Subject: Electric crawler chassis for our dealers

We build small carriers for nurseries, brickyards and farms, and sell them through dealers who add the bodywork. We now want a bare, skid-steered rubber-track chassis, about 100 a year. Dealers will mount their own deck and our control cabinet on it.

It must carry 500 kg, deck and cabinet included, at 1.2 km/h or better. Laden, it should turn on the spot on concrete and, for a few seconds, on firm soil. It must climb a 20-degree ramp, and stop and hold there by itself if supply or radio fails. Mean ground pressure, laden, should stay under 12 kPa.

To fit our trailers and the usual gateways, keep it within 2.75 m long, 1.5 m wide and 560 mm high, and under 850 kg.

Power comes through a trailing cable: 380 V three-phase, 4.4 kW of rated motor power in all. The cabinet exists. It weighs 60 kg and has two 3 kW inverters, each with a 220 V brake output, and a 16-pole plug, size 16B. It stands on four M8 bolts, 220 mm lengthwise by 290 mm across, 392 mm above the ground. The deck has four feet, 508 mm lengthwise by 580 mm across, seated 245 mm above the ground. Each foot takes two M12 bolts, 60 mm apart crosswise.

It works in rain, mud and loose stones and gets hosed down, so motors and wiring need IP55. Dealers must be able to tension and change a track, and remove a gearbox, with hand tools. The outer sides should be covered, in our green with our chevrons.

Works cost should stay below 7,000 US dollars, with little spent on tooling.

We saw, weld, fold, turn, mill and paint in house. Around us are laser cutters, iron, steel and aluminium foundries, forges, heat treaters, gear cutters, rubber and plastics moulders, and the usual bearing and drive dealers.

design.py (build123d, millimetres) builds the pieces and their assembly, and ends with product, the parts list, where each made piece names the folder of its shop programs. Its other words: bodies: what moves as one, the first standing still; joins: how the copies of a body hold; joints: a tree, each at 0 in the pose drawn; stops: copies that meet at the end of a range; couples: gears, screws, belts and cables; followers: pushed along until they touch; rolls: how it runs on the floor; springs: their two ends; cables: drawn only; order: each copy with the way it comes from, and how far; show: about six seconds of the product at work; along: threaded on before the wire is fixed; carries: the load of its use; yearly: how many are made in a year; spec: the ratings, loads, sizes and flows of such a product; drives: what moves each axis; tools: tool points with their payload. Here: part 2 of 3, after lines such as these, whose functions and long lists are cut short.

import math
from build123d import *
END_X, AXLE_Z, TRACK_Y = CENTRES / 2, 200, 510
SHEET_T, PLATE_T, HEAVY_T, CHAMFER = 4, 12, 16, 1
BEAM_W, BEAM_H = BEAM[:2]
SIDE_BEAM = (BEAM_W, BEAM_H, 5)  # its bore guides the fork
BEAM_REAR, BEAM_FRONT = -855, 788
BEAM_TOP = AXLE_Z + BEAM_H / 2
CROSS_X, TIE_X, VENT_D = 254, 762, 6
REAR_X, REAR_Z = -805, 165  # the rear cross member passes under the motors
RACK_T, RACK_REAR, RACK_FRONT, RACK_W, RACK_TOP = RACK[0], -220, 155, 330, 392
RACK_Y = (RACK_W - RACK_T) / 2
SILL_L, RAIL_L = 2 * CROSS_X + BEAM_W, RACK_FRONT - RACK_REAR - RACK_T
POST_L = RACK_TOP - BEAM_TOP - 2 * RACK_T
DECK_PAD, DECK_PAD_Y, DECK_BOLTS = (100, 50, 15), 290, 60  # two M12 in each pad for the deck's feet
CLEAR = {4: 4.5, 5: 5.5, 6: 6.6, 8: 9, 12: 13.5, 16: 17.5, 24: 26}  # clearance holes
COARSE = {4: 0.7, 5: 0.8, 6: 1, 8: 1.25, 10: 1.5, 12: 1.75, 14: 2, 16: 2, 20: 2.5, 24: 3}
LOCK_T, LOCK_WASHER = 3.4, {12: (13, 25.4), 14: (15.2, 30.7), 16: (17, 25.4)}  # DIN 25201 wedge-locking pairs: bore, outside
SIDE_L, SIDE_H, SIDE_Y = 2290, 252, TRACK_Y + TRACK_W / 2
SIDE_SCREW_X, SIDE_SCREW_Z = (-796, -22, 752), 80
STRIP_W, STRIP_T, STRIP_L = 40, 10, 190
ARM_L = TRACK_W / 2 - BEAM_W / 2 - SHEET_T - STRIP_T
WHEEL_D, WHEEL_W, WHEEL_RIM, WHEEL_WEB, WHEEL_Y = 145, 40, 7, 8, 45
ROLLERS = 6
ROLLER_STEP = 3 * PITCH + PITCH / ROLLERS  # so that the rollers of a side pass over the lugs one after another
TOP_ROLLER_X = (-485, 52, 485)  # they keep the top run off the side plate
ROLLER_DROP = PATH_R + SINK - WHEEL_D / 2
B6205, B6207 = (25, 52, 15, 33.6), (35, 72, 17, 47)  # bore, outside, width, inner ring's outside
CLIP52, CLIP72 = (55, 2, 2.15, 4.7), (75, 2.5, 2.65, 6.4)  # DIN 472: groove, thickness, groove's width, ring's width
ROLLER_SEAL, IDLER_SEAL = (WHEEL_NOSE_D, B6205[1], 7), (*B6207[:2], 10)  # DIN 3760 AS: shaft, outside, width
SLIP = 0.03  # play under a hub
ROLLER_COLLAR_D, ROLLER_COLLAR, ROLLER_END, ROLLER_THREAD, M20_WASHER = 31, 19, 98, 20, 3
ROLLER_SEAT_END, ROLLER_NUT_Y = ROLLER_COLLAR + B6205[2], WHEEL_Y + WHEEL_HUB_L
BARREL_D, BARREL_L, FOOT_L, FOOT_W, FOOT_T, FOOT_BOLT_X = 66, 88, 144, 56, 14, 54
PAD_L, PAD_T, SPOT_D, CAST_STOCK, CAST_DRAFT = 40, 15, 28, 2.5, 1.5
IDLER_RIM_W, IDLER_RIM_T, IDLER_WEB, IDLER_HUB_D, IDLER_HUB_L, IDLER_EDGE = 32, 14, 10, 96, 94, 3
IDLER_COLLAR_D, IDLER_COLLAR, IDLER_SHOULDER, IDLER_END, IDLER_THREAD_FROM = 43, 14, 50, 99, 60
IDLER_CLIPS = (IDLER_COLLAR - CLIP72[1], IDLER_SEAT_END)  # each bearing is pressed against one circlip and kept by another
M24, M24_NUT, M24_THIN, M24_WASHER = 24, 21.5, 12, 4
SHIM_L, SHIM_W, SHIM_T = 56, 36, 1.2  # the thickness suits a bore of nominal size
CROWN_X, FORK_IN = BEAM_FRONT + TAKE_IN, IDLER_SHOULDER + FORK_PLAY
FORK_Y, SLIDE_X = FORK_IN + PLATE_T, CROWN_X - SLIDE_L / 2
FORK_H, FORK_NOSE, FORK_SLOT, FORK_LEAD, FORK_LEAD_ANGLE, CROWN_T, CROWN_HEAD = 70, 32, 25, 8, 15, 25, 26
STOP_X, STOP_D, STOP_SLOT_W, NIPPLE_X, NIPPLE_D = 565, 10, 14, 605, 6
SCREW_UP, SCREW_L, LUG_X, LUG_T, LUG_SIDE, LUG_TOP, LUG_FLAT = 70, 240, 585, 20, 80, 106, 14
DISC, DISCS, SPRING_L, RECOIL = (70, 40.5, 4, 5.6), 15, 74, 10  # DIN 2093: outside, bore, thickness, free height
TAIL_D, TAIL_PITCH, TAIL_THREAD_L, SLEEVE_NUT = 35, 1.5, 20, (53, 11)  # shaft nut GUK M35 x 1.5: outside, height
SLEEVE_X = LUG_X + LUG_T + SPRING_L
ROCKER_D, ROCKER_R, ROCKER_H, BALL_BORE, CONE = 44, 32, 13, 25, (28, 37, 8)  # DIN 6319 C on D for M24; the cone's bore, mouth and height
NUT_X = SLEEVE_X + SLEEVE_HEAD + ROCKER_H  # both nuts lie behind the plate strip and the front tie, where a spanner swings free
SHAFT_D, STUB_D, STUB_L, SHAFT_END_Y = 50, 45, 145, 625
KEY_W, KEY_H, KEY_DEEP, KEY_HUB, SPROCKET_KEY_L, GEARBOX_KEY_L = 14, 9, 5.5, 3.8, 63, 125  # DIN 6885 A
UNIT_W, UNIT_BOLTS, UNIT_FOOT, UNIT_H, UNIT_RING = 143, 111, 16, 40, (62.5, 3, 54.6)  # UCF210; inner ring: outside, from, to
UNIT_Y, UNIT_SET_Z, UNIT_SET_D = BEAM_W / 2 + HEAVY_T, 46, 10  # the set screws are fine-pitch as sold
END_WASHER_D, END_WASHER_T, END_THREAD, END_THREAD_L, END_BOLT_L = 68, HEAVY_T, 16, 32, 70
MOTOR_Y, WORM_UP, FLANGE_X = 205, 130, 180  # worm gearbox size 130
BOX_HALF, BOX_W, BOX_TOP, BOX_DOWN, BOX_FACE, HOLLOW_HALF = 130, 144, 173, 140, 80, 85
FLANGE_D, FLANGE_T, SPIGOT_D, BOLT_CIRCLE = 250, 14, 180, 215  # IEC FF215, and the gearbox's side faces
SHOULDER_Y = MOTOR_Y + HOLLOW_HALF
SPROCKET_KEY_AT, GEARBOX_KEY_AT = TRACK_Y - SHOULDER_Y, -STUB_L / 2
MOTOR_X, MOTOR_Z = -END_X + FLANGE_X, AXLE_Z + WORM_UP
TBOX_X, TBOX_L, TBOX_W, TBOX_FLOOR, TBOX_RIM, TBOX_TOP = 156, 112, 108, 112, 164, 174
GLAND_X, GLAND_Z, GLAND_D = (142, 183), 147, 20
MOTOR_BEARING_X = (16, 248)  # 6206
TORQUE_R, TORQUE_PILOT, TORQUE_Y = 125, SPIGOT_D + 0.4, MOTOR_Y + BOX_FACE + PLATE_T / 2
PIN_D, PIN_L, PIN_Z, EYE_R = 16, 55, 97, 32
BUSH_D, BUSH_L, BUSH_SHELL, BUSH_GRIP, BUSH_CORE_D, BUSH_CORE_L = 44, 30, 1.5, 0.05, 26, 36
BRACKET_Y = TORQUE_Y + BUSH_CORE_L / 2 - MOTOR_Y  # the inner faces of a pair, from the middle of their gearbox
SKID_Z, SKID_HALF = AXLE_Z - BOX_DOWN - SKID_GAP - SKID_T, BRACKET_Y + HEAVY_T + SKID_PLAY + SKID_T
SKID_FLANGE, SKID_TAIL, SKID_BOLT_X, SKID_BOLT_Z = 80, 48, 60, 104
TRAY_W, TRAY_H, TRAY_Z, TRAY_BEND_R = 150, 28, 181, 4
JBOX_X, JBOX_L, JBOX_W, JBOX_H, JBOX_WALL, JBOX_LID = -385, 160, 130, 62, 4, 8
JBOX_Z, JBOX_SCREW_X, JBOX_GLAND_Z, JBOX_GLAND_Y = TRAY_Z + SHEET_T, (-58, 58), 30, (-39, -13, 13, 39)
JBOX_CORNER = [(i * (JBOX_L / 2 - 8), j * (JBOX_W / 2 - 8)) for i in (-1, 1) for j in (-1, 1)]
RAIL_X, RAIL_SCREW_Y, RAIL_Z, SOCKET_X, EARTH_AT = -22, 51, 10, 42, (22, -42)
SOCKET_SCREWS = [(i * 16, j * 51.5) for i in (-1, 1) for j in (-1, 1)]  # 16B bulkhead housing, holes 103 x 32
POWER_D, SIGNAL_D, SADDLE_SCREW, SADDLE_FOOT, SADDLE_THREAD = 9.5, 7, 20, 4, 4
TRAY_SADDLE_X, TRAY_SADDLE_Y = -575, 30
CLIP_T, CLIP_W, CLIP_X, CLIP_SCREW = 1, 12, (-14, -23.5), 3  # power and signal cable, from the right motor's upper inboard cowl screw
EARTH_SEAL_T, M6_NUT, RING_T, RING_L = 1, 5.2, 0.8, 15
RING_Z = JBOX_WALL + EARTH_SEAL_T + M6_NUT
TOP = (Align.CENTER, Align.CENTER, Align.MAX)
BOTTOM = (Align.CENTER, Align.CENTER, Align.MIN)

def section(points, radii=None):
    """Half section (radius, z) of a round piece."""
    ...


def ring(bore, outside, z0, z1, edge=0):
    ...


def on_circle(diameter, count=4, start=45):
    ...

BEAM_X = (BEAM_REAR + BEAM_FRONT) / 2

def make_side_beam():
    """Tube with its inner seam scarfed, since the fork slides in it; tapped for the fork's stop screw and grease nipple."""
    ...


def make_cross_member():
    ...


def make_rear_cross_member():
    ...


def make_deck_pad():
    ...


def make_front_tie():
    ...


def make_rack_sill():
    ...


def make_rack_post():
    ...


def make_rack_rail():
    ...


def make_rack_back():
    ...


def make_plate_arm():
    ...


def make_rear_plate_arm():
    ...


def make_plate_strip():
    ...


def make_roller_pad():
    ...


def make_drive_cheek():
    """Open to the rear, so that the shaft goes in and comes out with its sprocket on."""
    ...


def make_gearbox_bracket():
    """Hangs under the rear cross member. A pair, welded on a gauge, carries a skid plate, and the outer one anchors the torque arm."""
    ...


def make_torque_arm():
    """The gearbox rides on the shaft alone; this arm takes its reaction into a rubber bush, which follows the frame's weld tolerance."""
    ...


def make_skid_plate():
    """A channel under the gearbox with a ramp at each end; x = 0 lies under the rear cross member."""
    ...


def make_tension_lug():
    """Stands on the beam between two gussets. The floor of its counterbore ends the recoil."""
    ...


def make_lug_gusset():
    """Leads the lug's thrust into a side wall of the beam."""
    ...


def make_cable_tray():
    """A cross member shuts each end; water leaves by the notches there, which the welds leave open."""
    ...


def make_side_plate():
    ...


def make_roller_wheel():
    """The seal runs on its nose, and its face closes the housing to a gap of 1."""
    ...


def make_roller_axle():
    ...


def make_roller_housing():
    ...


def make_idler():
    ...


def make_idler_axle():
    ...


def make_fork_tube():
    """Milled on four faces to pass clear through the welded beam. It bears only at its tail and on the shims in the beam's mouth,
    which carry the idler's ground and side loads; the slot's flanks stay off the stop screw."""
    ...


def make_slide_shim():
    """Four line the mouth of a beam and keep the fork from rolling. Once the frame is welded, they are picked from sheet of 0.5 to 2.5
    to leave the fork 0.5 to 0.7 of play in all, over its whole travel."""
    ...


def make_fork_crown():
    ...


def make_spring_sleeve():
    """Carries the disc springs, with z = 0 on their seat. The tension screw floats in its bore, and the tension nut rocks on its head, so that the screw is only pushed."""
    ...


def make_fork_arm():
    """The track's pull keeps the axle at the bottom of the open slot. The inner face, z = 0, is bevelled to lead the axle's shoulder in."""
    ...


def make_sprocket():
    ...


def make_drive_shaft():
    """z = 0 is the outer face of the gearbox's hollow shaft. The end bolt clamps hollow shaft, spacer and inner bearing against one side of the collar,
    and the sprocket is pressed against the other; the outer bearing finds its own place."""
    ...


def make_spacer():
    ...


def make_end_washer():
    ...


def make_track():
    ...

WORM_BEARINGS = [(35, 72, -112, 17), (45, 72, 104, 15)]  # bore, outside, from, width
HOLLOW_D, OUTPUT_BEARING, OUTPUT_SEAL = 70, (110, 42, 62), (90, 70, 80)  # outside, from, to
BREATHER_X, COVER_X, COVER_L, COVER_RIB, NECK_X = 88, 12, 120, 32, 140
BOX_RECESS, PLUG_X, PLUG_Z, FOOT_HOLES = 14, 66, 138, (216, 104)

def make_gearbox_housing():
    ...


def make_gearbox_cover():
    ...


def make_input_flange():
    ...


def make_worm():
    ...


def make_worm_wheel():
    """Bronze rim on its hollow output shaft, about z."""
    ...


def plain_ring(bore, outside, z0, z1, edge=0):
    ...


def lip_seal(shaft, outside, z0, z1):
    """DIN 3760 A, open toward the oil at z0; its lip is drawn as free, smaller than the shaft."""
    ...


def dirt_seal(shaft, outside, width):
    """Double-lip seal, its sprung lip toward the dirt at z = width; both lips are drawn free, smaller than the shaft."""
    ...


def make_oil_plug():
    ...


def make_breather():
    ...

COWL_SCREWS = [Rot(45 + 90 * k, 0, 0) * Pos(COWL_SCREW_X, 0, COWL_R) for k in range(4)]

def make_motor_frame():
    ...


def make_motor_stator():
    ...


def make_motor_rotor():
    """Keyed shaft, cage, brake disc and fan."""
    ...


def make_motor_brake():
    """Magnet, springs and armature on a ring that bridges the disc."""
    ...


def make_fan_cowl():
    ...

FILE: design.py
def make_terminal_lid():
    with BuildPart() as p:
        with BuildSketch():
            RectangleRounded(TBOX_L, TBOX_W, 10)
        extrude(amount=TBOX_TOP - TBOX_RIM)
        chamfer(p.edges().group_by(Axis.Z)[-1], 4)
        with BuildSketch():
            RectangleRounded(TBOX_L - 14, TBOX_W - 16, 4)
        extrude(amount=TBOX_TOP - TBOX_RIM - 4, mode=Mode.SUBTRACT)
        with Locations((0, 0, TBOX_TOP - TBOX_RIM)):
            with GridLocations(TBOX_L - 20, TBOX_W - 20, 2, 2):
                Cylinder(4.5, 2.5, align=BOTTOM)
    return p.part


def make_terminal_board():
    """Six studs for the winding, and two terminals beside them for its thermal protector."""
    with BuildPart() as p:
        Box(40, 56, 12, align=BOTTOM)
        with Locations((0, 35)):
            Box(22, 14, 16, align=BOTTOM)
            with GridLocations(10, 0, 2, 1):
                Cylinder(2.5, 19, align=BOTTOM)
        with GridLocations(20, 18, 2, 3):
            Cylinder(2.5, 26, align=BOTTOM)
            Cylinder(5, 17, align=BOTTOM)
    return p.part


def make_brake_rectifier():
    with BuildPart() as p:
        Box(26, 50, 16, align=BOTTOM)
        with GridLocations(0, 8, 1, 6):
            Box(10, 6, 27, align=BOTTOM)
    return p.part


def make_motor_gland():
    """M20 EMC gland for screened cables of 6 to 12, two on the right of each terminal box."""
    with BuildPart() as p:
        Cylinder(GLAND_D / 2, 6, align=TOP)
        with BuildSketch():
            RegularPolygon(24 / 2, 6, major_radius=False)
        extrude(amount=5)
        revolve(section([(0, 5), (12, 5), (12, 18), (0, 18)], {2: 4}), Axis.Z)
        Hole(POWER_D / 2 + 0.3)
    return p.part


# ---------------------------------------------------------------- bought: bearings, keys, circlips, fasteners
def make_bearing_unit():
    with BuildPart() as p:
        with BuildSketch():
            RectangleRounded(UNIT_W, UNIT_W, (UNIT_W - UNIT_BOLTS) / 2)
        extrude(amount=UNIT_FOOT)
        revolve(section([(0, 0), (60, 0), (60, UNIT_FOOT), (55, UNIT_H), (0, UNIT_H)], {3: 4}), Axis.Z)
        with Locations((0, 56, 28)):  # grease nipple
            Cylinder(3.5, 24, rotation=(90, 0, 0))
        Hole(UNIT_RING[0] / 2 + 0.3)
        with GridLocations(UNIT_BOLTS, UNIT_BOLTS, 2, 2):
            Hole(16 / 2)
    return p.part


SET_SCREWS = [Rot(0, 0, a) * Location((0, 0, UNIT_SET_Z), (0, 90, 0)) for a in (60, -60)]


def make_bearing_insert():
    with BuildPart() as p:
        revolve(ring(SHAFT_D, *UNIT_RING, CHAMFER), Axis.Z)
        with Locations(*SET_SCREWS):
            Cylinder(UNIT_SET_D / 2, SHAFT_D, align=BOTTOM, mode=Mode.SUBTRACT)
    return p.part


def bearing_rings(size):
    bore, outside, width, split = size
    return plain_ring(bore, split, 0, width, 0.5), plain_ring(split + 0.6, outside, 0, width, 0.5)


def circlip(size):
    groove, thick, _, width = size
    with BuildPart() as p:
        with BuildSketch():
            Circle(groove / 2)
            Circle(groove / 2 - width, mode=Mode.SUBTRACT)
            with Locations(*[(groove / 2 - 6.5, k * groove / 6) for k in (-1, 1)]):
                Circle(3.5)
                Circle(1.25, mode=Mode.SUBTRACT)
            Rectangle(groove, groove / 3 - 6, align=(Align.MIN, Align.CENTER), mode=Mode.SUBTRACT)
        extrude(amount=thick)
    return p.part


def make_recoil_spring():
    """Disc springs in series, as fitted: an outer edge bears on the lug, and an inner one under the sleeve's head."""
    outer, inner, t, step = DISC[0] / 2, DISC[1] / 2, DISC[2], SPRING_L / DISCS
    cone = [(outer, 0), (outer, t), (inner + 1, step), (inner, step), (inner, step - t), (outer - 1, 0)]
    with BuildPart() as p:
        for k in range(DISCS):
            revolve(section([(r, k * step + (step - z if k % 2 else z)) for r, z in cone]), Axis.Z)
    return p.part


def make_cone_seat():
    bore, mouth, height = CONE
    with BuildPart() as p:
        revolve(section([(bore / 2, 0), (ROCKER_D / 2, 0), (ROCKER_D / 2, height), (mouth / 2, height), (bore / 2, height - (mouth - bore) / 2 * math.tan(math.radians(30)))]), Axis.Z)
    return p.part


def make_ball_washer():
    """As it lies in its cone of 120 degrees."""
    _, mouth, height = CONE
    centre = height - mouth / 2 * math.tan(math.radians(30)) + ROCKER_R / math.cos(math.radians(30))
    with BuildPart() as p:
        revolve(ring(BALL_BORE, ROCKER_D, 0, ROCKER_H), Axis.Z)
        with Locations((0, 0, centre)):
            Sphere(ROCKER_R, mode=Mode.INTERSECT)
    return p.part


def make_sleeve_nut():
    outside, height = SLEEVE_NUT
    with BuildPart() as p:
        revolve(section([(TAIL_D / 2, 0), (outside / 2 - 1, 0), (outside / 2, 1), (outside / 2, height - 4), (outside / 2 - 4, height), (TAIL_D / 2, height)]), Axis.Z)
        with PolarLocations(outside / 2, 4):
            Box(5, 6, height, align=BOTTOM, mode=Mode.SUBTRACT)
    return p.part


def make_tension_screw():
    with BuildPart() as p:
        revolve(section([(0, 0), (M24 / 2 - 0.6, 0), (M24 / 2, -0.6), (M24 / 2, 0.6 - SCREW_L), (M24 / 2 - 0.6, -SCREW_L), (0, -SCREW_L)]), Axis.Z)
    return p.part


def make_grease_nipple():
    with BuildPart() as p:
        Cylinder(NIPPLE_D / 2, 4.5, align=TOP)
        add(hexagon(7, 3))
        revolve(section([(0, 3), (2.4, 3), (2.4, 6), (3.25, 7.5), (2.2, 10), (0, 10)]), Axis.Z)
        Hole(1)
    return p.part


def key(length):
    with BuildPart() as p:
        with BuildSketch(Plane.YZ):
            SlotOverall(length, KEY_W, rotation=90)
        extrude(amount=KEY_H)
    return p.part


def hexagon(flats, height, bore=0):
    corner = flats / math.sqrt(3)
    edge = (corner - flats / 2) * 0.8
    with BuildPart() as p:
        revolve(section([(bore / 2, 0), (flats / 2, 0), (corner, edge), (corner, height - edge), (flats / 2, height), (bore / 2, height)]), Axis.Z)
        with BuildSketch():
            RegularPolygon(corner, 6)
        extrude(amount=height, mode=Mode.INTERSECT)
    return p.part


def shank(d, length):
    return section([(0, 0), (0, -length), (d / 2 - 0.6, -length), (d / 2, 0.6 - length), (d / 2, 0)])


def hex_bolt(d, length, flats, head):
    with BuildPart() as p:
        add(hexagon(flats, head))
        revolve(shank(d, length), Axis.Z)
    return p.part


def lock_nut(d, flats, height, overall):
    with BuildPart() as p:
        add(hexagon(flats, height, d))
        revolve(section([(d / 2, height), (0.47 * flats, height), (0.4 * flats, overall), (d / 2, overall)]), Axis.Z)
    return p.part


def round_head_screw(d, length, head_d, head_h, rim_h):
    with BuildPart() as p:
        revolve(section([(0, 0), (head_d / 2, 0), (head_d / 2, rim_h), (0.42 * head_d, (head_h + rim_h) / 2), (0.25 * head_d, head_h), (0, head_h)]), Axis.Z)
        revolve(shank(d, length), Axis.Z)
        with BuildSketch(Plane.XY.offset(head_h)):
            RegularPolygon(0.31 * d, 6, major_radius=False)
        extrude(amount=-0.6 * head_h, mode=Mode.SUBTRACT)
    return p.part


def set_screw(d, length):
    with BuildPart() as p:
        revolve(shank(d, length), Axis.Z)
        with BuildSketch():
            RegularPolygon(d / 4, 6, major_radius=False)
        extrude(amount=-d / 2, mode=Mode.SUBTRACT)
    return p.part


# ---------------------------------------------------------------- bought: wiring
def make_gland():
    with BuildPart() as p:
        revolve(section([(5.1, -8), (8, -8), (8, 0), (7.6, 0), (7.6, 5.5), (10.6, 5.5), (10.6, 19), (7.6, 25), (5.1, 25)]), Axis.Z)
        add(hexagon(19, 3.5, 10.2))
    return p.part


def make_junction_box():
    with BuildPart() as p:
        with BuildSketch():
            RectangleRounded(JBOX_L, JBOX_W, 8)
        extrude(amount=JBOX_H)
        with BuildSketch(Plane.XY.offset(JBOX_WALL)):
            Rectangle(JBOX_L - 2 * JBOX_WALL, JBOX_W - 2 * JBOX_WALL)
            with Locations(*JBOX_CORNER):
                Rectangle(12, 12, mode=Mode.SUBTRACT)
        extrude(amount=JBOX_H, mode=Mode.SUBTRACT)
        with Locations(*[(x, 0) for x in JBOX_SCREW_X]):
            Cylinder(8, 14, align=BOTTOM)
            Cylinder(6 / 2, 12, align=BOTTOM, mode=Mode.SUBTRACT)
        with Locations(*[(RAIL_X, k * RAIL_SCREW_Y, RAIL_Z) for k in (-1, 1)]):
            Cylinder(6, RAIL_Z, align=TOP)
            Cylinder(4 / 2, RAIL_Z - 1.5, align=TOP, mode=Mode.SUBTRACT)
        with Locations(*[(x, y, JBOX_H) for x, y in JBOX_CORNER]):
            Cylinder(5 / 2, 14, align=TOP, mode=Mode.SUBTRACT)
        with Locations(*[Location((-JBOX_L / 2, y, JBOX_GLAND_Z), (0, 90, 0)) for y in JBOX_GLAND_Y]):
            Cylinder(16 / 2, JBOX_WALL, align=BOTTOM, mode=Mode.SUBTRACT)
        with Locations(EARTH_AT):
            Hole(CLEAR[6] / 2)
    return p.part


def make_junction_lid():
    with BuildPart() as p:
        with BuildSketch():
            RectangleRounded(JBOX_L, JBOX_W, 8)
        extrude(amount=JBOX_LID)
        chamfer(p.edges().group_by(Axis.Z)[-1], 1.5)
        with Locations(*JBOX_CORNER):
            Hole(CLEAR[5] / 2)
        with Locations((SOCKET_X, 0)):
            Box(35, 86, 3 * JBOX_LID, mode=Mode.SUBTRACT)
            with Locations(*SOCKET_SCREWS):
                Hole(4 / 2)
    return p.part


def make_socket():
    """Bulkhead housing size 16B with a keyed insert of 16 pins, so that the live end of the cabinet's cable is the shrouded one."""
    with BuildPart() as p:
        with BuildSketch():
            RectangleRounded(43, 113, 4)
        extrude(amount=4)
        with BuildSketch():
            RectangleRounded(43, 93, 5)
        extrude(amount=27)
        with Locations((0, 0, 27)):
            Box(35, 85, 10, align=TOP, mode=Mode.SUBTRACT)
            with GridLocations(11, 8, 2, 8):
                Cylinder(2.5 / 2, 10, align=TOP)
            with Locations((16, 20)):
                Box(4, 4, 10, align=TOP)
        Box(33, 80, 20, align=TOP)
        with Locations(*[(0, k * 28, 19) for k in (-1, 1)]):  # pins for the plug's locking levers
            Cylinder(2.5, 53, rotation=(0, 90, 0))
        with Locations(*SOCKET_SCREWS):
            Hole(4.5 / 2)
    return p.part


def make_terminal_strip():
    """Sixteen 2.5 mm2 terminals on a DIN rail."""
    with BuildPart() as p:
        Box(35, 2 * RAIL_SCREW_Y + 12, 1.5, align=BOTTOM)
        Box(42, 84, 34, align=BOTTOM)
        with Locations((0, 0, 34)):
            with GridLocations(22, 5.2, 2, 16):
                Cylinder(1.8, 6, align=TOP, mode=Mode.SUBTRACT)
        with GridLocations(0, 2 * RAIL_SCREW_Y, 1, 2):
            Hole(4.5 / 2)
    return p.part


def make_cable_saddle():
    """Guides a power and a signal cable side by side along x; the glands take their pull."""
    with BuildPart() as p:
        with BuildSketch():
            RectangleRounded(14, 2 * SADDLE_SCREW + 12, 3)
        extrude(amount=SADDLE_FOOT)
        Box(14, 28, POWER_D + 4, align=BOTTOM)
        Box(14, 23, POWER_D + 1, align=BOTTOM, mode=Mode.SUBTRACT)
        with GridLocations(0, 2 * SADDLE_SCREW, 1, 2):
            Hole(CLEAR[SADDLE_THREAD] / 2)
    return p.part


def make_cable_clip():
    """Grips a power and a signal cable, which run along y."""
    middle, loop = sum(CLIP_X) / 2, CLIP_X[0] - CLIP_X[1] + POWER_D
    with BuildPart() as p:
        with BuildSketch(Plane.XZ):
            with Locations((middle, POWER_D / 2 + CLIP_T)):
                SlotOverall(loop + 2 * CLIP_T, POWER_D + 2 * CLIP_T)
            with Locations((middle, 0)):
                Rectangle(CLIP_W / 2 - middle, CLIP_T, align=(Align.MIN, Align.MIN))
            with Locations((middle, POWER_D / 2 + CLIP_T)):
                SlotOverall(loop, POWER_D, mode=Mode.SUBTRACT)
        extrude(amount=CLIP_W / 2, both=True)
        Hole(CLEAR[6] / 2)
    return p.part


def make_earth_ring():
    """Crimp terminal for the earth stud; its barrel points to -x."""
    with BuildPart() as p:
        Cylinder(5.5, RING_T, align=BOTTOM)
        Box(RING_L, 4, RING_T, align=(Align.MAX, Align.CENTER, Align.MIN))
        Hole(6.4 / 2)
        with BuildSketch(Plane.YZ.offset(-RING_L)):
            with Locations((0, 2.5)):
                Circle(2.3)
                Circle(1.6, mode=Mode.SUBTRACT)
        extrude(amount=7)
    return p.part


# ---------------------------------------------------------------- places
SIDES = (-1, 1)
NAME = {-1: "right", 1: "left"}
ACROSS, UPRIGHT, FORWARD, BACKWARD, DOWN = Rot(0, 0, 90), Rot(0, 90, 0), Rot(0, 90, 0), Rot(0, -90, 0), Rot(180, 0, 0)
CROSSWISE = Location(Plane.YZ)  # a plate that stands across the beam


def facing(way, x, y, z):
    """A place whose z points along +y (way = 1) or -y (way = -1)."""
    return Location((x, y, z), (-90 * way, 0, 0))


def standing(x, y, z, thick):
    """A plate that stands upright along the track, its middle at y."""
    return facing(-1, x, y + thick / 2, z)


# x, side, and -1 under the beam or +1 over it
ROLLER_AT = [(x, s, up) for s in SIDES for x, up in [((k - (ROLLERS - 1) / 2) * ROLLER_STEP, -1) for k in range(ROLLERS)] + [(x, 1) for x in TOP_ROLLER_X]]
ROLLER_ENDS = [(x, s, up, way) for x, s, up in ROLLER_AT for way in SIDES]
PAIRS = [(s, way) for s in SIDES for way in SIDES]


def on_roller(x, s, up, way, out=0):
    return facing(way, x, s * TRACK_Y + way * out, AXLE_Z + up * ROLLER_DROP)


def on_foot(x, s, up, way):
    """The seat of a roller bolt."""
    return Location((x + way * FOOT_BOLT_X, s * TRACK_Y, AXLE_Z + up * (BEAM_H / 2 + PAD_T + FOOT_T)), (90 - 90 * up, 0, 0))


def on_idler(s, way, out=0):
    return facing(way, END_X, s * TRACK_Y + way * out, AXLE_Z)


def on_sprocket(s, way, out=0):
    return facing(way, -END_X, s * TRACK_Y + way * out, AXLE_Z)


def on_shaft(s, y, way=1):
    return facing(s * way, -END_X, s * y, AXLE_Z)


def on_beam(s, x):
    """The left beam and fork tube are the right ones turned over, so that the stop screws stand inboard."""
    return Location((x, s * TRACK_Y, AXLE_Z), (90 + 90 * s, 0, 0))


def on_mouth(s, wall):
    """A shim inside a beam, flush with its front end: crosswise on roof and floor, lengthwise on the sides."""
    size, length, turn = ((BEAM_H, SHIM_W, 90), (BEAM_W, SHIM_L, 0))[wall % 2]
    return on_beam(s, BEAM_FRONT - length / 2) * Rot(90 * wall, 0, 0) * Pos(0, 0, size / 2 - SIDE_BEAM[2] - SHIM_T) * Rot(0, 0, turn)


def on_pin(s, y=0):
    """On the torque arm's bolt, y outboard of the arm's middle; z points inboard."""
    return facing(-s, REAR_X, s * (TORQUE_Y + y), PIN_Z)


def on_skid_bolt(s, way, k):
    return facing(way, REAR_X + k * SKID_BOLT_X, s * MOTOR_Y + way * SKID_HALF, SKID_BOLT_Z)


def on_screw(s, x):
    return Pos(x, s * TRACK_Y, AXLE_Z + SCREW_UP)


def on_gearbox(s):
    return Pos(-END_X, s * MOTOR_Y, AXLE_Z)


def on_motor(s):
    return Pos(MOTOR_X, s * MOTOR_Y, MOTOR_Z)


ON_JBOX = Pos(JBOX_X, 0, JBOX_Z)
ON_EARTH, OVER_LOCK = ON_JBOX * Pos(*EARTH_AT), Pos(0, 0, LOCK_T)
ON_SOCKET = ON_JBOX * Pos(SOCKET_X, 0, JBOX_H + JBOX_LID)
SADDLES = [Pos(TRAY_SADDLE_X, s * TRAY_SADDLE_Y, JBOX_Z) for s in SIDES]
ON_CLIP = on_motor(-1) * COWL_SCREWS[CLIP_SCREW]
UNIT_HOLES = on_circle(UNIT_BOLTS * math.sqrt(2))
STRIP_Y = SIDE_Y - SHEET_T - STRIP_T / 2

if __name__ == "__main__":
    side_beam, cross_member, roller_pad, drive_cheek = make_side_beam(), make_cross_member(), make_roller_pad(), make_drive_cheek()
    gearbox_bracket, tension_lug, plate_arm, rear_plate_arm = make_gearbox_bracket(), make_tension_lug(), make_plate_arm(), make_rear_plate_arm()
    plate_strip, side_plate, rack_sill, rack_post, rack_rail = make_plate_strip(), make_side_plate(), make_rack_sill(), make_rack_post(), make_rack_rail()
    roller_housing, roller_axle, roller_wheel = make_roller_housing(), make_roller_axle(), make_roller_wheel()
    idler, idler_axle, fork_tube, fork_crown, fork_arm = make_idler(), make_idler_axle(), make_fork_tube(), make_fork_crown(), make_fork_arm()
    sprocket, drive_shaft, spacer, end_washer, track = make_sprocket(), make_drive_shaft(), make_spacer(), make_end_washer(), make_track()
    bearing_unit, bearing_insert = make_bearing_unit(), make_bearing_insert()
    gearbox_housing, worm, worm_wheel, breather = make_gearbox_housing(), make_worm(), make_worm_wheel(), make_breather()
    gearbox_cover, input_flange = make_gearbox_cover(), make_input_flange()
    output_bearing, output_seal = plain_ring(HOLLOW_D, *OUTPUT_BEARING, 0.5), lip_seal(HOLLOW_D, *OUTPUT_SEAL)
    tail_bearing, head_bearing = (plain_ring(bore, outside, x, x + width, 0.5) for bore, outside, x, width in WORM_BEARINGS)
    input_seal, motor_bearing = lip_seal(45, 62, NECK_X - 10, NECK_X - 2), plain_ring(30, 62, 0, 16, 0.5)
    motor_frame, motor_stator, motor_rotor, motor_brake, fan_cowl = make_motor_frame(), make_motor_stator(), make_motor_rotor(), make_motor_brake(), make_fan_cowl()
    terminal_lid, terminal_board, brake_rectifier, motor_gland = make_terminal_lid(), make_terminal_board(), make_brake_rectifier(), make_motor_gland()
    (roller_inner, roller_outer), (idler_inner, idler_outer) = bearing_rings(B6205), bearing_rings(B6207)
    roller_clip, idler_clip, sprocket_key, gearbox_key = circlip(CLIP52), circlip(CLIP72), key(SPROCKET_KEY_L), key(GEARBOX_KEY_L)
    m12x30, m14x35, end_bolt, m24_screw = hex_bolt(12, 30, 18, 7.5), hex_bolt(14, 35, 21, 8.8), hex_bolt(END_THREAD, END_BOLT_L, 24, 10), make_tension_screw()
    m24_nut, m24_thin, m20_lock, m24_washer = hexagon(36, M24_NUT, M24), hexagon(36, M24_THIN, M24), lock_nut(ROLLER_THREAD, 30, 18, 24), plain_ring(25, 44, 0, M24_WASHER)
    m24_lock, m20_washer, m10_set = lock_nut(M24, 36, M24_NUT, 28.7), plain_ring(21, 37, 0, M20_WASHER), set_screw(UNIT_SET_D, UNIT_SET_D)
    m12_washer, m14_washer, m16_washer = (plain_ring(*size, 0, LOCK_T) for size in LOCK_WASHER.values())
    m8x12, m6x12, m5x16 = round_head_screw(8, 12, 14, 4.4, 0.7), round_head_screw(6, 12, 10.5, 3.3, 0.5), round_head_screw(5, 16, 9.5, 2.75, 0.4)
    m4x8, m4x12, gland, saddle = round_head_screw(4, 8, 7.6, 2.2, 0.4), round_head_screw(4, 12, 7.6, 2.2, 0.4), make_gland(), make_cable_saddle()

    deck_pad, lug_gusset, torque_arm, skid_plate, oil_plug = make_deck_pad(), make_lug_gusset(), make_torque_arm(), make_skid_plate(), make_oil_plug()
    spring_sleeve, recoil_spring, sleeve_nut, grease_nipple = make_spring_sleeve(), make_recoil_spring(), make_sleeve_nut(), make_grease_nipple()
    roller_seal, idler_seal, cone_seat, ball_washer = dirt_seal(*ROLLER_SEAL), dirt_seal(*IDLER_SEAL), make_cone_seat(), make_ball_washer()
    pin_bolt, stop_screw, slide_shim = hex_bolt(PIN_D, PIN_L, 24, 10), hex_bolt(STOP_D, 16, 16, 6.4), make_slide_shim()
    bush_shell = plain_ring(BUSH_D - 2 * BUSH_SHELL, BUSH_D + BUSH_GRIP, -BUSH_L / 2, BUSH_L / 2, 0.5)
    bush_rubber = plain_ring(BUSH_CORE_D, BUSH_D - 2 * BUSH_SHELL, 1 - BUSH_L / 2, BUSH_L / 2 - 1)
    bush_core = plain_ring(PIN_D + 0.2, BUSH_CORE_D, -BUSH_CORE_L / 2, BUSH_CORE_L / 2, 0.3)
    arm_y = TRACK_Y + BEAM_W / 2

    assembly = Compound(children=[
        *[on_beam(s, BEAM_X) * side_beam for s in SIDES],  # Side beam
        *[Pos(k * CROSS_X, 0, AXLE_Z) * ACROSS * cross_member for k in SIDES],  # Cross member
        Pos(REAR_X, 0, REAR_Z) * ACROSS * make_rear_cross_member(),  # Rear cross member-1
        Pos(TIE_X, 0, AXLE_Z) * ACROSS * make_front_tie(),  # Front tie-1
        *[Pos(x + way * FOOT_BOLT_X, s * TRACK_Y, AXLE_Z + up * (BEAM_H + PAD_T) / 2) * ACROSS * roller_pad for x, s, up, way in ROLLER_ENDS],  # Roller pad
        *[standing(-END_X, s * TRACK_Y + way * (BEAM_W + HEAVY_T) / 2, AXLE_Z, HEAVY_T) * drive_cheek for s, way in PAIRS],  # Drive cheek
        *[standing(REAR_X, s * MOTOR_Y + way * (BRACKET_Y + HEAVY_T / 2), REAR_Z, HEAVY_T) * gearbox_bracket for s, way in PAIRS],  # Gearbox bracket
        *[Pos(k * CROSS_X, s * DECK_PAD_Y, BEAM_TOP + DECK_PAD[2] / 2) * ACROSS * deck_pad for k, s in PAIRS],  # Deck pad
        *[Pos(LUG_X, s * TRACK_Y, AXLE_Z) * CROSSWISE * tension_lug for s in SIDES],  # Tension lug
        *[standing(LUG_X, s * TRACK_Y + way * (BEAM_W + PLATE_T) / 2, AXLE_Z, PLATE_T) * lug_gusset for s, way in PAIRS],  # Lug gusset
        *[Pos(SIDE_SCREW_X[0], s * (arm_y + (ARM_L + HEAVY_T) / 2), AXLE_Z) * ACROSS * rear_plate_arm for s in SIDES],  # Rear plate arm
        *[Pos(x, s * (arm_y + ARM_L / 2), AXLE_Z) * ACROSS * plate_arm for s in SIDES for x in SIDE_SCREW_X[1:]],  # Plate arm
        *[facing(s, x, s * STRIP_Y, AXLE_Z) * ACROSS * plate_strip for s in SIDES for x in SIDE_SCREW_X],  # Plate strip
        *[Pos(0, s * RACK_Y, BEAM_TOP + RACK_T / 2) * rack_sill for s in SIDES],  # Rack sill
        *[Pos(x, s * RACK_Y, BEAM_TOP + RACK_T + POST_L / 2) * UPRIGHT * rack_post for s in SIDES for x in (RACK_REAR + RACK_T / 2, RACK_FRONT - RACK_T / 2)],  # Rack post
        *[Pos(RACK_FRONT - RAIL_L / 2, s * RACK_Y, RACK_TOP - RACK_T / 2) * rack_rail for s in SIDES],  # Rack rail
        Pos(RACK_REAR + RACK_T / 2, 0, RACK_TOP - RACK_T / 2) * ACROSS * make_rack_back(),  # Rack back-1
        Pos(0, 0, TRAY_Z) * make_cable_tray(),  # Cable tray-1
        *[on_mouth(s, wall) * slide_shim for s in SIDES for wall in range(4)],  # Slide shim

        *[on_roller(x, s, up, up) * roller_housing for x, s, up in ROLLER_AT],  # Roller housing
        *[on_roller(x, s, up, 1) * roller_axle for x, s, up in ROLLER_AT],  # Roller axle
        *[on_roller(*end, ROLLER_COLLAR) * roller_inner for end in ROLLER_ENDS],  # Roller bearing inner
        *[on_roller(*end, ROLLER_COLLAR) * roller_outer for end in ROLLER_ENDS],  # Roller bearing outer
        *[on_roller(*end, ROLLER_SEAT_END) * roller_clip for end in ROLLER_ENDS],  # Roller circlip
        *[on_roller(*end, BARREL_L / 2 - ROLLER_SEAL[2]) * roller_seal for end in ROLLER_ENDS],  # Roller seal
        *[on_roller(*end, WHEEL_Y) * roller_wheel for end in ROLLER_ENDS],  # Roller wheel
        *[on_roller(*end, ROLLER_NUT_Y) * m20_washer for end in ROLLER_ENDS],  # Wheel washer
        *[on_roller(*end, ROLLER_NUT_Y + M20_WASHER) * m20_lock for end in ROLLER_ENDS],  # Wheel nut
        *[on_foot(*end) * m12_washer for end in ROLLER_ENDS],  # Roller washer
        *[on_foot(*end) * OVER_LOCK * m12x30 for end in ROLLER_ENDS],  # Roller bolt

        *[on_beam(s, SLIDE_X) * fork_tube for s in SIDES],  # Fork tube
        *[Pos(CROWN_X, s * TRACK_Y, AXLE_Z) * CROSSWISE * fork_crown for s in SIDES],  # Fork crown
        *[on_idler(s, way, FORK_IN) * fork_arm for s, way in PAIRS],  # Fork arm
        *[facing(-s, STOP_X, s * (TRACK_Y - BEAM_W / 2), AXLE_Z) * stop_screw for s in SIDES],  # Stop screw
        *[facing(s, NIPPLE_X, s * arm_y, AXLE_Z) * grease_nipple for s in SIDES],  # Grease nipple
        *[on_screw(s, SLEEVE_X) * FORWARD * spring_sleeve for s in SIDES],  # Spring sleeve
        *[on_screw(s, LUG_X + LUG_T) * FORWARD * recoil_spring for s in SIDES],  # Recoil spring
        *[on_screw(s, LUG_X) * BACKWARD * sleeve_nut for s in SIDES],  # Sleeve nut
        *[on_screw(s, NUT_X - ROCKER_H) * FORWARD * cone_seat for s in SIDES],  # Cone seat
        *[on_screw(s, NUT_X - ROCKER_H) * FORWARD * ball_washer for s in SIDES],  # Ball washer
        *[on_screw(s, CROWN_X + CROWN_T) * FORWARD * m24_screw for s in SIDES],  # Tension screw
        *[on_screw(s, NUT_X) * FORWARD * m24_nut for s in SIDES],  # Tension nut
        *[on_screw(s, NUT_X + M24_NUT) * FORWARD * m24_thin for s in SIDES],  # Lock nut
        *[on_screw(s, CROWN_X) * BACKWARD * m24_thin for s in SIDES],  # Jam nut
        *[on_idler(s, 1) * idler for s in SIDES],  # Idler
        *[on_idler(s, 1) * idler_axle for s in SIDES],  # Idler axle
        *[on_idler(s, way, IDLER_COLLAR) * idler_inner for s, way in PAIRS],  # Idler bearing inner
        *[on_idler(s, way, IDLER_COLLAR) * idler_outer for s, way in PAIRS],  # Idler bearing outer
        *[on_idler(s, way, out) * idler_clip for s, way in PAIRS for out in IDLER_CLIPS],  # Idler circlip
        *[on_idler(s, way, IDLER_HUB_L / 2 - IDLER_SEAL[2]) * idler_seal for s, way in PAIRS],  # Idler seal
        *[on_idler(s, way, FORK_Y) * m24_washer for s, way in PAIRS],  # Idler washer
        *[on_idler(s, way, FORK_Y + M24_WASHER) * m24_lock for s, way in PAIRS],  # Idler nut

        *[on_sprocket(s, s) * sprocket for s in SIDES],  # Sprocket
        *[on_shaft(s, SHOULDER_Y) * drive_shaft for s in SIDES],  # Drive shaft
        *[on_shaft(s, SHOULDER_Y) * Pos(SHAFT_D / 2 - KEY_DEEP, 0, SPROCKET_KEY_AT) * sprocket_key for s in SIDES],  # Sprocket key
        *[on_shaft(s, SHOULDER_Y) * Pos(STUB_D / 2 - KEY_DEEP, 0, GEARBOX_KEY_AT) * gearbox_key for s in SIDES],  # Gearbox key
        *[on_shaft(s, SHOULDER_Y) * spacer for s in SIDES],  # Spacer
        *[on_sprocket(s, way, UNIT_Y) * Rot(0, 0, 90 + 90 * way) * bearing_unit for s, way in PAIRS],  # Bearing unit
        *[on_sprocket(s, way, UNIT_Y) * bearing_insert for s, way in PAIRS],  # Bearing insert
        *[on_sprocket(s, way, UNIT_Y) * at * Pos(0, 0, (SHAFT_D - SLIP) / 2 + UNIT_SET_D) * m10_set for s, way in PAIRS for at in SET_SCREWS],  # Set screw
        *[on_sprocket(s, way, UNIT_Y + UNIT_FOOT) * Pos(u, v) * m14_washer for s, way in PAIRS for u, v in UNIT_HOLES],  # Unit washer
        *[on_sprocket(s, way, UNIT_Y + UNIT_FOOT + LOCK_T) * Pos(u, v) * m14x35 for s, way in PAIRS for u, v in UNIT_HOLES],  # Unit bolt
        *[on_shaft(s, MOTOR_Y - HOLLOW_HALF, -1) * end_washer for s in SIDES],  # End washer
        *[on_shaft(s, MOTOR_Y - HOLLOW_HALF - END_WASHER_T, -1) * m16_washer for s in SIDES],  # End lock washer
        *[on_shaft(s, MOTOR_Y - HOLLOW_HALF - END_WASHER_T, -1) * OVER_LOCK * end_bolt for s in SIDES],  # End bolt

        *[on_gearbox(s) * gearbox_housing for s in SIDES],  # Gearbox housing
        *[on_gearbox(s) * Pos(COVER_X, 0, BOX_TOP) * gearbox_cover for s in SIDES],  # Gearbox cover
        *[on_gearbox(s) * input_flange for s in SIDES],  # Input flange
        *[on_gearbox(s) * worm for s in SIDES],  # Worm
        *[on_shaft(s, MOTOR_Y) * worm_wheel for s in SIDES],  # Worm wheel
        *[on_shaft(s, MOTOR_Y, way) * output_bearing for s, way in PAIRS],  # Output bearing
        *[on_shaft(s, MOTOR_Y, way) * output_seal for s, way in PAIRS],  # Output seal
        *[on_gearbox(s) * Pos(0, 0, WORM_UP) * FORWARD * tail_bearing for s in SIDES],  # Worm tail bearing
        *[on_gearbox(s) * Pos(0, 0, WORM_UP) * FORWARD * head_bearing for s in SIDES],  # Worm head bearing
        *[on_gearbox(s) * Pos(0, 0, WORM_UP) * FORWARD * input_seal for s in SIDES],  # Input seal
        *[on_gearbox(s) * Pos(BREATHER_X, 0, BOX_TOP) * breather for s in SIDES],  # Breather
        *[on_gearbox(s) * facing(-1, PLUG_X, BOX_RECESS - BOX_W / 2, PLUG_Z) * oil_plug for s in SIDES],  # Oil plug
        *[standing(-END_X, s * TORQUE_Y, AXLE_Z, PLATE_T) * torque_arm for s in SIDES],  # Torque arm
        *[on_shaft(s, MOTOR_Y + BOX_FACE + PLATE_T) * Pos(u, v) * m12_washer for s in SIDES for u, v in on_circle(BOLT_CIRCLE)],  # Gearbox washer
        *[on_shaft(s, MOTOR_Y + BOX_FACE + PLATE_T + LOCK_T) * Pos(u, v) * m12x30 for s in SIDES for u, v in on_circle(BOLT_CIRCLE)],  # Gearbox bolt
        *[on_pin(s) * bush_shell for s in SIDES],  # Bush shell
        *[on_pin(s) * bush_rubber for s in SIDES],  # Bush rubber
        *[on_pin(s) * bush_core for s in SIDES],  # Bush core
        *[on_pin(s, -BUSH_CORE_L / 2) * m16_washer for s in SIDES],  # Arm washer
        *[on_pin(s, -BUSH_CORE_L / 2) * OVER_LOCK * pin_bolt for s in SIDES],  # Arm bolt
        *[Pos(REAR_X, s * MOTOR_Y, SKID_Z) * skid_plate for s in SIDES],  # Skid plate
        *[on_skid_bolt(s, way, k) * m12_washer for s, way in PAIRS for k in SIDES],  # Skid washer
        *[on_skid_bolt(s, way, k) * OVER_LOCK * m12x30 for s, way in PAIRS for k in SIDES],  # Skid bolt

        *[on_motor(s) * motor_frame for s in SIDES],  # Motor frame
        *[on_motor(s) * motor_stator for s in SIDES],  # Motor stator
        *[on_motor(s) * motor_rotor for s in SIDES],  # Motor rotor
        *[on_motor(s) * Pos(x, 0, 0) * FORWARD * motor_bearing for s in SIDES for x in MOTOR_BEARING_X],  # Motor bearing
        *[on_motor(s) * motor_brake for s in SIDES],  # Motor brake
        *[on_motor(s) * fan_cowl for s in SIDES],  # Fan cowl
        *[on_motor(s) * at * Pos(0, 0, CLIP_T * ((s, k) == (-1, CLIP_SCREW))) * m6x12 for s in SIDES for k, at in enumerate(COWL_SCREWS)],  # Cowl screw
        ON_CLIP * make_cable_clip(),  # Cable clip-1
        *[on_motor(s) * Pos(TBOX_X, 0, TBOX_RIM) * terminal_lid for s in SIDES],  # Terminal lid
        *[on_motor(s) * Pos(GLAND_X[0] - 6, 0, TBOX_FLOOR + 4) * terminal_board for s in SIDES],  # Terminal board
        *[on_motor(s) * Pos(GLAND_X[1], 0, TBOX_FLOOR + 4) * brake_rectifier for s in SIDES],  # Brake rectifier
        *[on_motor(s) * facing(-1, x, 2 - TBOX_W / 2, GLAND_Z) * motor_gland for s in SIDES for x in GLAND_X],  # Motor gland
        *[on_motor(s) * Pos(FLANGE_T, u, v) * FORWARD * m12_washer for s in SIDES for u, v in on_circle(BOLT_CIRCLE)],  # Motor washer
        *[on_motor(s) * Pos(FLANGE_T + LOCK_T, u, v) * FORWARD * m12x30 for s in SIDES for u, v in on_circle(BOLT_CIRCLE)],  # Motor bolt

        ON_JBOX * make_junction_box(),  # Junction box-1
        ON_JBOX * Pos(0, 0, JBOX_H) * make_junction_lid(),  # Junction lid-1
        ON_JBOX * Pos(RAIL_X, 0, RAIL_Z) * make_terminal_strip(),  # Terminal strip-1
        ON_SOCKET * make_socket(),  # Socket-1
        *[ON_JBOX * Pos(-JBOX_L / 2, y, JBOX_GLAND_Z) * BACKWARD * gland for y in JBOX_GLAND_Y],  # Box gland
        *[ON_JBOX * Pos(x, 0, -SHEET_T) * DOWN * m6x12 for x in JBOX_SCREW_X],  # Box screw
        *[ON_JBOX * Pos(x, y, JBOX_H + JBOX_LID) * m5x16 for x, y in JBOX_CORNER],  # Lid screw
        *[ON_JBOX * Pos(RAIL_X, k * RAIL_SCREW_Y, RAIL_Z + 1.5) * m4x8 for k in SIDES],  # Rail screw
        *[ON_SOCKET * Pos(x, y, 4) * m4x12 for x, y in SOCKET_SCREWS],  # Socket screw
        ON_EARTH * Pos(0, 0, -SHEET_T) * DOWN * hex_bolt(6, 25, 10, 4),  # Earth stud-1
        ON_EARTH * Pos(0, 0, JBOX_WALL) * plain_ring(6.7, 11, 0, EARTH_SEAL_T),  # Earth washer-1
        ON_EARTH * Pos(0, 0, RING_Z - M6_NUT) * hexagon(10, M6_NUT, 6),  # Earth nut-1
        ON_EARTH * Pos(0, 0, RING_Z) * make_earth_ring(),  # Earth ring-1
        ON_EARTH * Pos(0, 0, RING_Z + RING_T) * lock_nut(6, 10, M6_NUT, 7),  # Earth lock nut-1
        *[at * saddle for at in SADDLES],  # Cable saddle
        *[at * Pos(0, k * SADDLE_SCREW, SADDLE_FOOT) * m4x8 for at in SADDLES for k in SIDES],  # Saddle screw

        *[Pos(0, s * TRACK_Y, AXLE_Z) * track for s in SIDES],  # Track
        *[facing(s, 0, s * (SIDE_Y - SHEET_T), AXLE_Z) * side_plate for s in SIDES],  # Side plate
        *[facing(s, x, s * SIDE_Y, AXLE_Z + k * SIDE_SCREW_Z) * m8x12 for s in SIDES for x in SIDE_SCREW_X for k in SIDES],  # Plate screw
    ])

# ---------------------------------------------------------------- product
BLACK, MOTOR_BLUE, GEARBOX_BLUE = "#141517 paint", "#2a4676 paint", "#2f74c8 paint"
S355, S235, C45, CRMO, IRON = "structural steel S355", "mild steel S235", "steel C45", "alloy steel 42CrMo4", "ductile iron"
MOTOR = "brake motor 100L-4 B5, 2.2 kW 380 V 5 A 1450 rpm, IP55, spring brake 30 N m, thermal protector 250 V, EMC glands"
GEARBOX = "worm gearbox NMRV130 60:1, input IEC 100 B5, hollow shaft 45"
UNIT, JBOX = "flange bearing unit UCF210", "die-cast junction box 160 x 130 x 70 IP65"
BUSH = f"bonded rubber bush {PIN_D} x {BUSH_D} x {BUSH_L}/{BUSH_CORE_L}"
ROCKER = "spherical washer and conical seat DIN 6319 C + D for M24, greased"
X, Y, Z = (1, 0, 0), (0, 1, 0), (0, 0, 1)


def made(name, material, finish=BLACK, **more):
    return {name: {"folder": name.lower().replace(" ", "_"), "material": material, "finish": finish, **more}}


def bought(name, finish, material, grams, **more):
    return {"bought": name, "finish": finish, "material": material, "grams": grams, **more}


def thread(d, start, way, length, male=False, pitch=None):
    return {"male": male, "d": d, "pitch": pitch or COARSE[d], "from": list(start), "to": list(Vector(start) + Vector(way) * length)}


def copies(name, *numbers):
    return [f"{name}-{n}" for n in numbers]


def each(i, count):
    """The numbers of the copies that belong to the i-th of several like assemblies."""
    return range((i - 1) * count + 1, i * count + 1)


def put(names, way=None, travel=0, **more):
    return {"put": names, **({"from": list(way), "travel": travel} if way else {}), **more}


pieces = {
    **made("Side beam", S355), **made("Cross member", S355), **made("Rear cross member", S355), **made("Front tie", S355),
    **made("Roller pad", S355), **made("Drive cheek", S355), **made("Gearbox bracket", S355), **made("Tension lug", S355),
    **made("Lug gusset", S355), **made("Deck pad", S355), **made("Torque arm", S355), **made("Skid plate", S355),
    **made("Plate arm", S235), **made("Rear plate arm", S235), **made("Plate strip", S235), **made("Cable tray", S235), **made("Slide shim", S235),
    **made("Rack sill", S235), **made("Rack post", S235), **made("Rack rail", S235), **made("Rack back", S235),
    **made("Side plate", S355, "#78c82d paint"),
    **made("Roller housing", IRON), **made("Roller wheel", IRON), **made("Roller axle", C45, "blackened steel"),
    **made("Fork tube", S355), **made("Fork crown", S355, threads=[thread(M24, (0, SCREW_UP, 0), Z, CROWN_T)]), **made("Fork arm", S355),
    **made("Idler", IRON), **made("Idler axle", C45, "blackened steel"), **made("Spring sleeve", C45, "blackened steel"),
    **made("Sprocket", CRMO), **made("Drive shaft", CRMO, "blackened steel"),
    **made("Spacer", S355, "zinc steel"), **made("End washer", S355, "zinc steel"),
    "Track": bought("rubber track belt 300 x 84 x 60 with steel cores and cords", "#333436 rubber", "rubber", 85000),
    "Gearbox housing": bought(GEARBOX, "#1a2238 paint", "cast iron", 27500, threads=[
        thread(12, (x, k * BOX_FACE, z), Y, -24 * k) for x, z in on_circle(BOLT_CIRCLE) for k in SIDES]),
    "Gearbox cover": bought(GEARBOX, GEARBOX_BLUE, "cast iron", 550),
    "Input flange": bought(GEARBOX, GEARBOX_BLUE, "cast iron", 4600, threads=[
        thread(12, (FLANGE_X, y, WORM_UP + z), X, -FLANGE_T) for y, z in on_circle(BOLT_CIRCLE)]),
    "Worm": bought(GEARBOX, "steel", "case-hardening steel 16MnCr5", 3200),
    "Worm wheel": bought(GEARBOX, "bronze", "phosphor bronze", 10500),
    "Output bearing": bought(GEARBOX, "steel", "bearing steel 100Cr6", 600),
    "Output seal": bought(GEARBOX, "black rubber", "rubber NBR", 40),
    "Worm tail bearing": bought(GEARBOX, "steel", "bearing steel 100Cr6", 330),
    "Worm head bearing": bought(GEARBOX, "steel", "bearing steel 100Cr6", 250),
    "Input seal": bought(GEARBOX, "black rubber", "rubber NBR", 20),
    "Breather": bought(GEARBOX, "brass", "brass C360", 40),
    "Oil plug": bought(GEARBOX, "zinc steel", S235, 25),
    "Bush shell": bought(BUSH, "blackened steel", S235, 47), "Bush rubber": bought(BUSH, "black rubber", "rubber NR", 25), "Bush core": bought(BUSH, "blackened steel", S355, 92),
    "Motor frame": bought(MOTOR, MOTOR_BLUE, "cast iron", 15000, threads=[
        thread(6, (at * Pos(0, 0, -1.5)).position, at.z_axis.direction, -14.5) for at in COWL_SCREWS]),
    "Motor stator": bought(MOTOR, "copper", "electrical steel M400-50A", 10500),
    "Motor rotor": bought(MOTOR, "steel", C45, 7500),
    "Motor bearing": bought(MOTOR, "steel", "bearing steel 100Cr6", 200),
    "Motor brake": bought(MOTOR, "zinc steel", S235, 4000),
    "Fan cowl": bought(MOTOR, "#46648f paint", "steel DC01", 900),
    "Cowl screw": {"bought": "ISO7380 M6x12", "finish": "zinc steel"},
    "Terminal lid": bought(MOTOR, MOTOR_BLUE, "aluminium A380", 170),
    "Terminal board": bought(MOTOR, "brown plastic", "bakelite", 70),
    "Brake rectifier": bought(MOTOR, "black plastic", "PA6", 50),
    "Motor gland": bought(MOTOR, "#20242c paint", "brass C360", 40),
    "Bearing unit": bought(UNIT, BLACK, "cast iron", 2050),
    "Bearing insert": bought(UNIT, "steel", "bearing steel 100Cr6", 440, threads=[
        thread(UNIT_SET_D, (at * Pos(0, 0, SHAFT_D / 2)).position, at.z_axis.direction, (UNIT_RING[0] - SHAFT_D) / 2) for at in SET_SCREWS]),
    "Roller bearing inner": bought("ball bearing 6205-2RS", "steel", "bearing steel 100Cr6", 45),
    "Roller bearing outer": bought("ball bearing 6205-2RS", "steel", "bearing steel 100Cr6", 85),
    "Idler bearing inner": bought("ball bearing 6207-2RS", "steel", "bearing steel 100Cr6", 100),
    "Idler bearing outer": bought("ball bearing 6207-2RS", "steel", "bearing steel 100Cr6", 190),
    # The room between each seal and its bearing is packed with grease.
    "Roller seal": bought("double-lip shaft seal DIN 3760 AS {} x {} x {}".format(*ROLLER_SEAL), "black rubber", "rubber NBR", 12),
    "Idler seal": bought("double-lip shaft seal DIN 3760 AS {} x {} x {}".format(*IDLER_SEAL), "black rubber", "rubber NBR", 40),
    "Recoil spring": bought(f"stack of {DISCS} disc springs DIN 2093 {DISC[0]} x {DISC[1]} x {DISC[2]}, free length {DISCS * DISC[3]:.0f}, zinc flake", "blackened steel", "spring steel", 1200),
    "Sleeve nut": bought(f"self-locking shaft nut GUK M{TAIL_D} x {TAIL_PITCH}", "zinc steel", C45, 85, threads=[thread(TAIL_D, (0, 0, 0), Z, SLEEVE_NUT[1], pitch=TAIL_PITCH)]),
    "Cone seat": bought(ROCKER, "blackened steel", "case-hardening steel 16MnCr5", 50), "Ball washer": bought(ROCKER, "blackened steel", "case-hardening steel 16MnCr5", 44),
    "Grease nipple": bought("grease nipple DIN 71412 A M6", "zinc steel", S235, 3, threads=[thread(NIPPLE_D, (0, 0, 0), Z, -4.5, male=True)]),
    "Roller circlip": bought("circlip DIN 472 52 x 2", "blackened steel", "spring steel", 9, flexible=True),
    "Idler circlip": bought("circlip DIN 472 72 x 2.5", "blackened steel", "spring steel", 19, flexible=True),
    "Sprocket key": bought(f"parallel key DIN 6885 A 14 x 9 x {SPROCKET_KEY_L}", "steel", C45, 59),
    "Gearbox key": bought(f"parallel key DIN 6885 A 14 x 9 x {GEARBOX_KEY_L}", "steel", C45, 121),
    # Bolts and the threaded rod are class 8.8; those of the running gear are coated with black zinc flake.
    # Torques: M12 80 N m, M14 120, M16 150, wheel nuts 150, idler nuts 200.
    **{name: {"bought": size, "finish": "blackened steel"} for name, size in {
        "Wheel nut": "ISO7040 M20", "Wheel washer": "ISO7089 M20", "Roller bolt": "ISO4017 M12x30", "Tension screw": f"ROD M24x{SCREW_L}", "Tension nut": "ISO4032 M24",
        "Lock nut": "ISO4035 M24", "Jam nut": "ISO4035 M24", "Idler nut": "ISO7040 M24", "Idler washer": "ISO7089 M24", "Set screw": "ISO4026 M10x10", "Unit bolt": "ISO4017 M14x35",
        "Stop screw": f"ISO4017 M{STOP_D}x16", "Skid bolt": "ISO4017 M12x30", "Arm bolt": f"ISO4017 M{PIN_D}x{PIN_L}"}.items()},
    **{name: bought(f"wedge-locking washer pair DIN 25201 M{size}, {LOCK_WASHER[size][1]} across", "zinc steel", C45, grams) for name, size, grams in (
        ("Roller washer", 12, 9), ("Gearbox washer", 12, 9), ("Motor washer", 12, 9), ("Skid washer", 12, 9), ("Unit washer", 14, 14), ("End lock washer", 16, 7), ("Arm washer", 16, 7))},
    # Set screws, stop screws and button-head screws go in with medium thread locker, the earth stud with thread sealant on a spot that is masked from the paint.
    **{name: {"bought": size, "finish": "zinc steel"} for name, size in {
        "End bolt": f"ISO4017 M{END_THREAD}x{END_BOLT_L}", "Gearbox bolt": "ISO4017 M12x30", "Motor bolt": "ISO4017 M12x30", "Box screw": "ISO7380 M6x12", "Lid screw": "ISO7380 M5x16",
        "Rail screw": "ISO7380 M4x8", "Socket screw": "ISO7380 M4x12", "Saddle screw": "ISO7380 M4x8", "Earth stud": "ISO4017 M6x25", "Earth nut": "ISO4032 M6",
        "Earth lock nut": "ISO7040 M6"}.items()},
    "Earth washer": bought("bonded sealing washer M6, 6.7 x 11 x 1", "zinc steel", S235, 0.5),
    "Earth ring": bought("crimp ring terminal M6, 2.5 mm2", "tin", "copper", 1.2),
    "Box gland": bought("EMC cable gland M16 x 1.5 for screened cable of 5 to 10", "nickel", "brass C360", 30, threads=[thread(16, (0, 0, 0), Z, -8, male=True, pitch=1.5)]),
    "Cable clip": bought("twin P-clip for M6, 19 x 9.5", "blackened steel", "stainless steel 304", 7),
    "Plate screw": {"bought": "ISO7380 M8x12", "finish": "#8fa830 paint"},
    "Junction box": bought(JBOX, BLACK, "aluminium A380", 630, threads=[
        *[thread(6, (x, 0, 0), Z, 12) for x in JBOX_SCREW_X], *[thread(5, (x, y, JBOX_H), Z, -14) for x, y in JBOX_CORNER],
        *[thread(4, (RAIL_X, k * RAIL_SCREW_Y, RAIL_Z), Z, 1.5 - RAIL_Z) for k in SIDES],
        *[thread(16, (-JBOX_L / 2, y, JBOX_GLAND_Z), X, JBOX_WALL, pitch=1.5) for y in JBOX_GLAND_Y]]),
    "Junction lid": bought("die-cast junction box lid 160 x 130 with 16B cut-out", BLACK, "aluminium A380", 380, threads=[
        thread(4, (SOCKET_X + x, y, 0), Z, JBOX_LID) for x, y in SOCKET_SCREWS]),
    "Terminal strip": bought("terminal strip, 16 x 2.5 mm2 on DIN rail, 800 V 24 A", "grey plastic", "PA6 V0", 190),
    "Socket": bought("heavy-duty inlet connector 16B, keyed, 16 pins and earth, 500 V 16 A", "#3a3d40 paint", "aluminium A380", 230),
    "Cable saddle": bought("twin cable saddle 23 x 10", "black plastic", "PA6", 4),
}

bodies, joints, couples, stops, drives, joins = {"frame": []}, [], [], [], [], []
frame_steps, fitting, finishing = [], [], []


def hinge(name, at, axis, names, on="frame", **more):
    bodies[name] = names
    joints.append({"name": name, "type": "hinge", "on": on, "moves": name, "at": list(at), "axis": list(axis), **more})


def weld(piece, *others):
    joins.extend([piece, other, "weld"] for other in others)  # MIG fillet welds


def roller_steps(i):
    """The axle goes through the housing, and a bearing is pressed from each end up to its collar; circlip, seal, wheel and nut follow."""
    housing, axle, steps = f"Roller housing-{i}", f"Roller axle-{i}", []
    for n, way in zip(each(i, 2), SIDES):
        joins.extend([[f"Roller bearing inner-{n}", axle, "press"], [f"Roller circlip-{n}", housing, "snap"], [f"Roller seal-{n}", housing, "press"]])
        steps += [put([f"Roller bearing inner-{n}", f"Roller bearing outer-{n}"], (0, way, 0), 85),
                  *[put([f"{piece}-{n}"], (0, way, 0), 70) for piece in ("Roller circlip", "Roller seal", "Roller wheel", "Wheel washer", "Wheel nut")]]
    return [put([housing]), put([axle], Y, 150), *steps]


def idler_steps(i):
    """Each bearing is pressed by its outer ring against the inner circlip, the second one over the axle; the outer circlips and the seals follow."""
    hub, ends = f"Idler-{i}", [(n, (0, way, 0)) for n, way in zip(each(i, 2), SIDES)]
    for n, _ in ends:
        joins.extend([[f"Idler bearing outer-{n}", hub, "press"], [f"Idler seal-{n}", hub, "press"], *[[clip, hub, "snap"] for clip in copies("Idler circlip", *each(n, 2))]])
    first, second = (put([f"Idler bearing inner-{n}", f"Idler bearing outer-{n}"], way, 90) for n, way in ends)
    return [put([hub]), *[put([f"Idler circlip-{2 * n - 1}"], way, 40) for n, way in ends], first, put([f"Idler axle-{i}"], Y, 150), second,
            *[put([name], way, 70) for n, way in ends for name in (f"Idler circlip-{2 * n}", f"Idler seal-{n}")]]


SIDE_ROLLERS = ROLLERS + len(TOP_ROLLER_X)
springs, followers = [], []
